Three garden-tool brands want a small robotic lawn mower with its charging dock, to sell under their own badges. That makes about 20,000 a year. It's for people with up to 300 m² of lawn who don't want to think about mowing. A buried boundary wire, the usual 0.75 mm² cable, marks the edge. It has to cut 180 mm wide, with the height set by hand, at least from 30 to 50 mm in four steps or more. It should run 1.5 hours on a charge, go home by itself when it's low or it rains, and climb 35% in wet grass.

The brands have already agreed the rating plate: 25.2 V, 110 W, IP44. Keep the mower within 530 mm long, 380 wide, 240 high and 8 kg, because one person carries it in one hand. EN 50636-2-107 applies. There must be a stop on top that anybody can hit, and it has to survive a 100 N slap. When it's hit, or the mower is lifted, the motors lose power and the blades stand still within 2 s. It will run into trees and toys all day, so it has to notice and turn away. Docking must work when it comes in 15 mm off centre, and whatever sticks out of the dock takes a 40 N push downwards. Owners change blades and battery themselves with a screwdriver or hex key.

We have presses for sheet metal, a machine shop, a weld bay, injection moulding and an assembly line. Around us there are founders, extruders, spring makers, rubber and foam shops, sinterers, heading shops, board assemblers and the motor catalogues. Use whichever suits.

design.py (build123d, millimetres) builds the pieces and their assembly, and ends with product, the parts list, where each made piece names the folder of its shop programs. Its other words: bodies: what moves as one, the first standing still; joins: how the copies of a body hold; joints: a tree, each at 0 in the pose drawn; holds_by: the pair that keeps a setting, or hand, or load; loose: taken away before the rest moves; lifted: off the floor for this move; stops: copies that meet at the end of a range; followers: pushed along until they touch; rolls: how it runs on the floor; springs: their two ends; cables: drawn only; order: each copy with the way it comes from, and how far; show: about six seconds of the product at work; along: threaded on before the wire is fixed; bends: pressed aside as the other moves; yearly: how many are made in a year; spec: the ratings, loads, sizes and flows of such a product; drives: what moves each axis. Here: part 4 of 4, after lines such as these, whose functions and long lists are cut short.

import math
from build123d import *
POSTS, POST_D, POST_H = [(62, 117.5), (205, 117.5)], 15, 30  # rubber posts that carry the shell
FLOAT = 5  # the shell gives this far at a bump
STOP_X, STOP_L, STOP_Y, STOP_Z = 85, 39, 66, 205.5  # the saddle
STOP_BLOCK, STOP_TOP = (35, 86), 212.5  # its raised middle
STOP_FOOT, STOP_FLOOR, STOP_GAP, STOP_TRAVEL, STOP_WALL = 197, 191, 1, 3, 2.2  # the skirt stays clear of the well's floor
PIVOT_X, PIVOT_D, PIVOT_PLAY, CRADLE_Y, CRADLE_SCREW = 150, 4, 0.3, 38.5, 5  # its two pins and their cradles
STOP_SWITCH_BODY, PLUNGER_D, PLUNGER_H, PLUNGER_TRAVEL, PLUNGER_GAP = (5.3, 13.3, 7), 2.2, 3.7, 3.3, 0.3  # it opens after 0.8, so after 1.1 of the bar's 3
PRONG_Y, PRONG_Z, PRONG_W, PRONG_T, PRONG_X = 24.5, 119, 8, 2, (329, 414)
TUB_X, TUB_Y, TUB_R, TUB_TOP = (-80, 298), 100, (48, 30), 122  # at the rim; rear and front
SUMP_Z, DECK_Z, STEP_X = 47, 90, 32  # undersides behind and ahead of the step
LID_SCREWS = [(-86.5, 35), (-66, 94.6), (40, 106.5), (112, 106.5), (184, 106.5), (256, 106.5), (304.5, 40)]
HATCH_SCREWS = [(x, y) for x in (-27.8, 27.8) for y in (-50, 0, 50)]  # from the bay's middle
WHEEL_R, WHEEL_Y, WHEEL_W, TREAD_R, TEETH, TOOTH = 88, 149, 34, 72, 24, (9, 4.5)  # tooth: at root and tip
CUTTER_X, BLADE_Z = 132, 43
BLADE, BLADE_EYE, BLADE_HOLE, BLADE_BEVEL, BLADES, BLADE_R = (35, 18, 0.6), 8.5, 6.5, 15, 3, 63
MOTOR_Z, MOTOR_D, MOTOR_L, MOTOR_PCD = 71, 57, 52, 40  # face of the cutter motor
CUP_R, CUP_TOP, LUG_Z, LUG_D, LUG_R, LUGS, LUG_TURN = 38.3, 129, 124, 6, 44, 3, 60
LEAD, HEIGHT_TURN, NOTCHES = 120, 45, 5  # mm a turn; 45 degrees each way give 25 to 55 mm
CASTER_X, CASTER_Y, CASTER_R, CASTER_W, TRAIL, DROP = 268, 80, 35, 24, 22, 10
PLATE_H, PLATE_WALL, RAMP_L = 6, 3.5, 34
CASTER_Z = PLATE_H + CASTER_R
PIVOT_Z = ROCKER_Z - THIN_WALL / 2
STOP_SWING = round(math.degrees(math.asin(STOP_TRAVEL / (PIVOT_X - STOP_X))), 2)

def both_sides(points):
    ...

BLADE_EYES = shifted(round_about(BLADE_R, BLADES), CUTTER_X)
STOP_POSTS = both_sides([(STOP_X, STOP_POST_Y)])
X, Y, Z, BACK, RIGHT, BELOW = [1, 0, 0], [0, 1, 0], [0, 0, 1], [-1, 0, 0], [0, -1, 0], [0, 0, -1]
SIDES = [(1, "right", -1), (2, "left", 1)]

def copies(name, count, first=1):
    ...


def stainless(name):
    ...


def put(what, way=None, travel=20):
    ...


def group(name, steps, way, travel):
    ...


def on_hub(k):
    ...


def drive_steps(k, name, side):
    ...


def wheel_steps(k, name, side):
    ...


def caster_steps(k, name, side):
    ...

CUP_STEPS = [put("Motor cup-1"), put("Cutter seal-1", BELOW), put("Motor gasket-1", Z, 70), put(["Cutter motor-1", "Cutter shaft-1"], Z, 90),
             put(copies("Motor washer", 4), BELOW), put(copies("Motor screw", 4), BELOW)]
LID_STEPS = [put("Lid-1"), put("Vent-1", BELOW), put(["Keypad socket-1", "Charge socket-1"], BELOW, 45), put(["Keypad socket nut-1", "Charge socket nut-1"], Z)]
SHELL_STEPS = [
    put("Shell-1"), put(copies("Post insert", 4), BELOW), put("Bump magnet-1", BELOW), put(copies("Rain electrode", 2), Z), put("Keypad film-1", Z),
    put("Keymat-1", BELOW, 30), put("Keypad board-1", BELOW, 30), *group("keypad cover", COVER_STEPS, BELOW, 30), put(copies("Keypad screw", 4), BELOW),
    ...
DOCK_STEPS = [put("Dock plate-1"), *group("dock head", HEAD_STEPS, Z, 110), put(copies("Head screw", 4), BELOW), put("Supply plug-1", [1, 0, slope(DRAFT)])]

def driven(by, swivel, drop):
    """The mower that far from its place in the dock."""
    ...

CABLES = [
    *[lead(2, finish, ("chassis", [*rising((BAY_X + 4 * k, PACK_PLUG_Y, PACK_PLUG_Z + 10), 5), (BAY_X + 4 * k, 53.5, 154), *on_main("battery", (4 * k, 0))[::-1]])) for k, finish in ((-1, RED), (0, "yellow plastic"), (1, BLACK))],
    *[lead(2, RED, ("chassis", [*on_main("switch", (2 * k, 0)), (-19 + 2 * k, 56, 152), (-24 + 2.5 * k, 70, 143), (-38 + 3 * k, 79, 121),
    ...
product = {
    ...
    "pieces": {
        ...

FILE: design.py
        **{f"{name} screw": stainless("TAPPING 3.5x13") for name in ("Lid", "Hatch", "Mount", "Drum", "Ring", "Bracket", "Bumper", "Tray", "Cradle", "Head")},
        **{f"{name} screw": stainless("TAPPING 2.9x9.5") for name in ("Main board", "Plug", "Front board", "Dock board", "Clip", "Contact", "Keypad", "Stop", "Shield")},
        **{f"{name} insert": {"bought": "INSERT M4x6"} for name in ("Disc", "Post")},
        **{f"{name} magnet": {"bought": "MAGNET 6x3"} for name in ("Lift", "Bump")},
    },
    "bodies": {
        "chassis": ["Tub-1"],
        **{f"{name} wheel": [f"Gearmotor shaft-{k}", f"Wheel-{k}", f"Wheel cap-{k}", *on_hub(k)] for k, name, _ in SIDES},
        "cup": ["Motor cup-1", "Cutter seal-1", "Motor gasket-1", "Cutter motor-1", "Blade shield-1", *copies("Motor washer", 4), *copies("Motor screw", 4), *copies("Shield screw", 4)],
        "disc": ["Cutter shaft-1", "Blade disc-1", *on_hub(3), *copies("Disc insert", BLADES), *copies("Blade screw", BLADES)],
        **{f"blade {k}": [f"Blade-{k}"] for k in range(1, BLADES + 1)},
        **{f"{name} caster": [f"{piece}-{k}" for piece in ("Caster fork", "Caster stem", "Stem clip", "Lift magnet", "Caster axle", "Axle clip")] for k, name, _ in SIDES},
        **{f"{name} caster wheel": [f"Caster wheel-{k}"] for k, name, _ in SIDES},
        "shell": ["Shell-1", "Bump magnet-1", "Bumper-1", "Contact tray-1", "Keypad film-1", "Keymat-1", "Keypad board-1", "Keypad cover-1", "Rear grommet-1", "Front grommet-1", "Drain mesh-1", "Stop switch-1",
                  *copies("Post stud", 4), *copies("Post insert", 4), *copies("Bumper screw", 6), *copies("Tray screw", 2), *copies("Charging contact", 4),
                  *copies("Contact screw", 4), *copies("Rain electrode", 2), *copies("Keypad screw", 4), *copies("Stop spring", 2), *copies("Stop washer", 2), *copies("Cradle screw", 2)],
        "stop bar": ["Stop bar-1", "Stop rocker-1", *copies("Stop screw", 2)],
        "stop plunger": ["Stop plunger-1"],
        "dock": ["Dock plate-1", "Dock head-1", "Dock panel-1", "Dock lens-1", "Dock board-1", "Supply socket-1", "Socket nut-1", "Supply plug-1", *copies("Head screw", 4),
                 *copies("Dock board screw", 4), *copies("Prong", 2), *copies("Prong insert", 2), *copies("Prong screw", 2), *copies("Loop terminal", 2), *copies("Terminal nut", 2)],
    },
    "joins": [
        ["Main switch-1", "Tub-1", "snap"], ["Battery pad-1", "Tub-1", "glue"], ["Cutter seal-1", "Motor cup-1", "press"], ["Bump magnet-1", "Shell-1", "glue"],
        ["Keypad film-1", "Shell-1", "glue"], ["Stop switch-1", "Shell-1", "glue"], ["Dock panel-1", "Dock head-1", "glue"], ["Dock lens-1", "Dock head-1", "glue"],
        ["Vent-1", "Lid-1", "glue"], ["Battery strap-1", "Battery-1", "glue"],
        *[[copy, "Keypad cover-1", "glue"] for copy in ("Rear grommet-1", "Front grommet-1", "Drain mesh-1")],
        *[[f"{a}-{k}", f"{b}-{k}", how] for k in (1, 2) for a, b, how in (
            ("Wheel seal", "Motor mount", "press"), ("Wheel cap", "Wheel", "snap"), ("Lower bush", "Caster bracket", "press"), ("Upper bush", "Caster bracket", "press"),
            ("Caster stem", "Caster fork", "press"), ("Lift magnet", "Caster stem", "glue"))],
        # Electrodes and inserts are set in hot
        *[[copy, "Dock head-1", "press"] for copy in copies("Prong insert", 2)],
        *[[copy, "Shell-1", "press"] for copy in copies("Rain electrode", 2) + copies("Post insert", 4)],
        *[[copy, "Blade disc-1", "press"] for copy in copies("Disc insert", BLADES)],
    ],

    "joints": [
        *[{"name": f"{name} wheel", "type": "hinge", "on": "chassis", "moves": f"{name} wheel", "at": [0, side * WHEEL_Y, WHEEL_R], "axis": Y} for _, name, side in SIDES],
        {"name": "height", "type": "screw", "on": "chassis", "moves": "cup", "at": [CUTTER_X, 0, LUG_Z], "axis": Z, "pitch": LEAD, "range": [-HEIGHT_TURN, HEIGHT_TURN],
         "holds_by": ["Detent spring-1", "Motor cup-1"]},  # the detent holds 0.9 N m against 0.4 N m of weight and motor; the greased lip ring drags 0.4 N m
        {"name": "cutter", "type": "hinge", "on": "cup", "moves": "disc", "at": [CUTTER_X, 0, MOTOR_Z], "axis": Z},
        *[{"name": f"blade {k}", "type": "hinge", "on": "disc", "moves": f"blade {k}", "at": [x, y, BLADE_Z], "axis": Z} for k, (x, y) in enumerate(BLADE_EYES, 1)],
        *[{"name": f"{name} caster", "type": "turn-slide", "on": "chassis", "moves": f"{name} caster", "at": [CASTER_X, side * CASTER_Y, DECK_Z], "axis": Z, "range": [-DROP, 0],
           "lifted": True, "holds_by": "load"} for _, name, side in SIDES],
        *[{"name": f"{name} caster wheel", "type": "hinge", "on": f"{name} caster", "moves": f"{name} caster wheel", "at": [CASTER_X - TRAIL, side * CASTER_Y, CASTER_Z], "axis": Y} for _, name, side in SIDES],
        # The buffers have no guide, and give as far sideways as along X
        {"name": "bump", "type": "slide", "on": "chassis", "moves": "shell", "at": [*both_sides(POSTS)[0], TUB_TOP + POST_H / 2], "axis": X, "range": [-FLOAT, FLOAT]},
        {"name": "stop", "type": "hinge", "on": "shell", "moves": "stop bar", "at": [PIVOT_X, 0, PIVOT_Z], "axis": RIGHT, "range": [0, STOP_SWING]},
        {"name": "stop plunger", "type": "slide", "on": "shell", "moves": "stop plunger", "at": [STOP_X, 0, STOP_FLOOR + STOP_SWITCH_BODY[2]], "axis": BELOW, "range": [0, PLUNGER_TRAVEL]},
        # The dock is no part of the mower: four garden stakes, left out like the boundary wire, hold it while the mower drives off
        {"name": "dock", "type": "slide", "on": "chassis", "moves": "dock", "at": [PRONG_X[0], 0, PRONG_Z], "axis": X, "range": [0, 700], "loose": True},
    ],
    "stops": [
        *[{"joint": "height", "at": end, "between": ["Motor cup-1", "Height drum-1"]} for end in (-HEIGHT_TURN, HEIGHT_TURN)],
        *[{"joint": f"{name} caster.slide", "at": at, "between": [f"{a}-{k}", f"{b}-{k}"]} for k, name, _ in SIDES
          for at, a, b in ((0, "Caster stem", "Lower bush"), (-DROP, "Stem clip", "Upper bush"))],
        {"joint": "bump", "at": -FLOAT, "between": ["Bumper-1", "Tub-1"]}, {"joint": "bump", "at": FLOAT, "between": ["Shell-1", "Tub-1"]},
        {"joint": "stop", "at": 0, "between": ["Stop rocker-1", "Shell-1"]}, {"joint": "stop", "at": STOP_SWING, "between": ["Stop bar-1", "Shell-1"]},
    ],
    "followers": [{"joint": "stop plunger", "between": ["Stop plunger-1", "Stop bar-1"], "toward": -1}],
    "bends": [["Detent spring-1", "Motor cup-1"], *[[f"Charging contact-{k + more}", f"Prong-{k}"] for k in (1, 2) for more in (0, 2)]],
    "springs": [*[{"copy": f"Stop spring-{k}", "from": ["shell", [x, y, STOP_FLOOR]], "to": ["stop bar", [x, y, STOP_TOP - STOP_WALL]]} for k, (x, y) in enumerate(STOP_POSTS, 1)],
                *[{"copy": f"Post rubber-{k}", "from": ["chassis", [x, y, TUB_TOP + 1.5]], "to": ["shell", [x, y, TUB_TOP + POST_H - 1.5]]} for k, (x, y) in enumerate(both_sides(POSTS), 1)]],
    "drives": [*[{"joint": f"{name} wheel", "by": [f"Gearmotor-{k}", f"Gearmotor shaft-{k}"], "rated": 3, "peak": 6, "speed": 276} for k, name, _ in SIDES],
               {"joint": "cutter", "by": ["Cutter motor-1", "Cutter shaft-1"], "rated": 0.15, "peak": 0.2, "speed": 16800}],
    "rolls": {"along": X, "wheels": [[f"{name} wheel", f"Wheel-{k}"] for k, name, _ in SIDES]},
    "cables": CABLES,
    "order": [
        put("Tub-1"), put("Switch seal-1", BELOW), put("Main switch-1", BELOW, 25), *[step for side in SIDES for step in drive_steps(*side)],
        put("Cup seal-1", Z, 40), put("Height drum-1", Z, 40), put(copies("Drum screw", LUGS), Z, 65),
        *group("cup", CUP_STEPS, Z, 105),
        put("Drum ring-1", Z, 45), put("Detent spring-1", Z, 50), put(copies("Ring screw", LUGS), Z),
        put("Blade shield-1", BELOW, 30), put(copies("Shield screw", 4), BELOW),
        *[step for side in SIDES for step in caster_steps(*side)],
        put("Heat plate-1", Z, 30), put("Heat pad-1", Z, 30), put("Cutter board-1", Z, 30), put(copies("Cutter board screw", 4), Z),
        put("Front board-1", Z), put(copies("Front board screw", 4), Z), put("Main board-1", Z), put(copies("Main board screw", 5), Z),
        put(["Battery plug-1", *copies("Plug pin", 3)], Z), put(copies("Plug screw", 2), Z), put(copies("Cable clip", 2), Z), put(copies("Clip screw", 2), Z),
        put("Lid seal-1", Z, 40), *group("lid", LID_STEPS, Z, 45), put(copies("Lid screw", 2 * len(LID_SCREWS)), Z), put(["Keypad plug-1", "Charge plug-1"], Z),
        *group("shell", SHELL_STEPS, Z, 120), put(copies("Post screw", 4), BELOW), *[step for side in SIDES for step in wheel_steps(*side)],
        *group("disc", [put("Blade disc-1"), put(copies("Disc insert", BLADES), Z), put("Hub-3", Z), put(copies("Hub washer", 3, 7), BELOW), put(copies("Hub screw", 3, 7), BELOW),
                        put(copies("Blade", BLADES), BELOW), put(copies("Blade screw", BLADES), BELOW)], BELOW, 25),
        put("Shaft screw-3", BELOW),
        put("Battery pad-1", BELOW, 80), put(["Battery-1", "Battery strap-1"], BELOW, 90), put("Hatch gasket-1", BELOW), put("Battery hatch-1", BELOW), put(copies("Hatch screw", len(HATCH_SCREWS)), BELOW),
        *group("dock", DOCK_STEPS, X, 280),
    ],
    "show": [
        {"move": driven(-40, 180, 0), "seconds": 0.6},
        {"move": driven(-200, 180, 0), "seconds": 0.7, "steady": True},
        {"move": driven(-520, 180, -PLATE_H), "seconds": 1, "steady": True},
        {"move": {"height": -HEIGHT_TURN}, "seconds": 0.6},
        {"move": {**driven(-230, 0, -PLATE_H), "cutter": -3240}, "seconds": 1.6, "steady": True},
        {"move": {"stop": STOP_SWING, "cutter": -3600}, "seconds": 0.4},
        {"move": {"stop": 0, "height": 0}, "seconds": 0.6},
        {"move": driven(-190, 0, 0), "seconds": 0.3, "steady": True},
        {"move": driven(0, 0, 0), "seconds": 0.8},
    ],
    "spec": {"grams": 7900, "size": [None, None, 212], "volts": 25.2, "watts": 110, "ip": 44, "run_hours": 1.5,
             "loads": [{"joint": "right wheel", "newton_metres": 6}, {"on": "Prong-1", "newtons": 40, "way": BELOW, "at": [PRONG_X[0] + 4, -PRONG_Y, PRONG_Z + PRONG_T]},
                       {"on": "Stop bar-1", "newtons": 100, "way": BELOW, "at": [STOP_X, 0, STOP_TOP]}]},
}
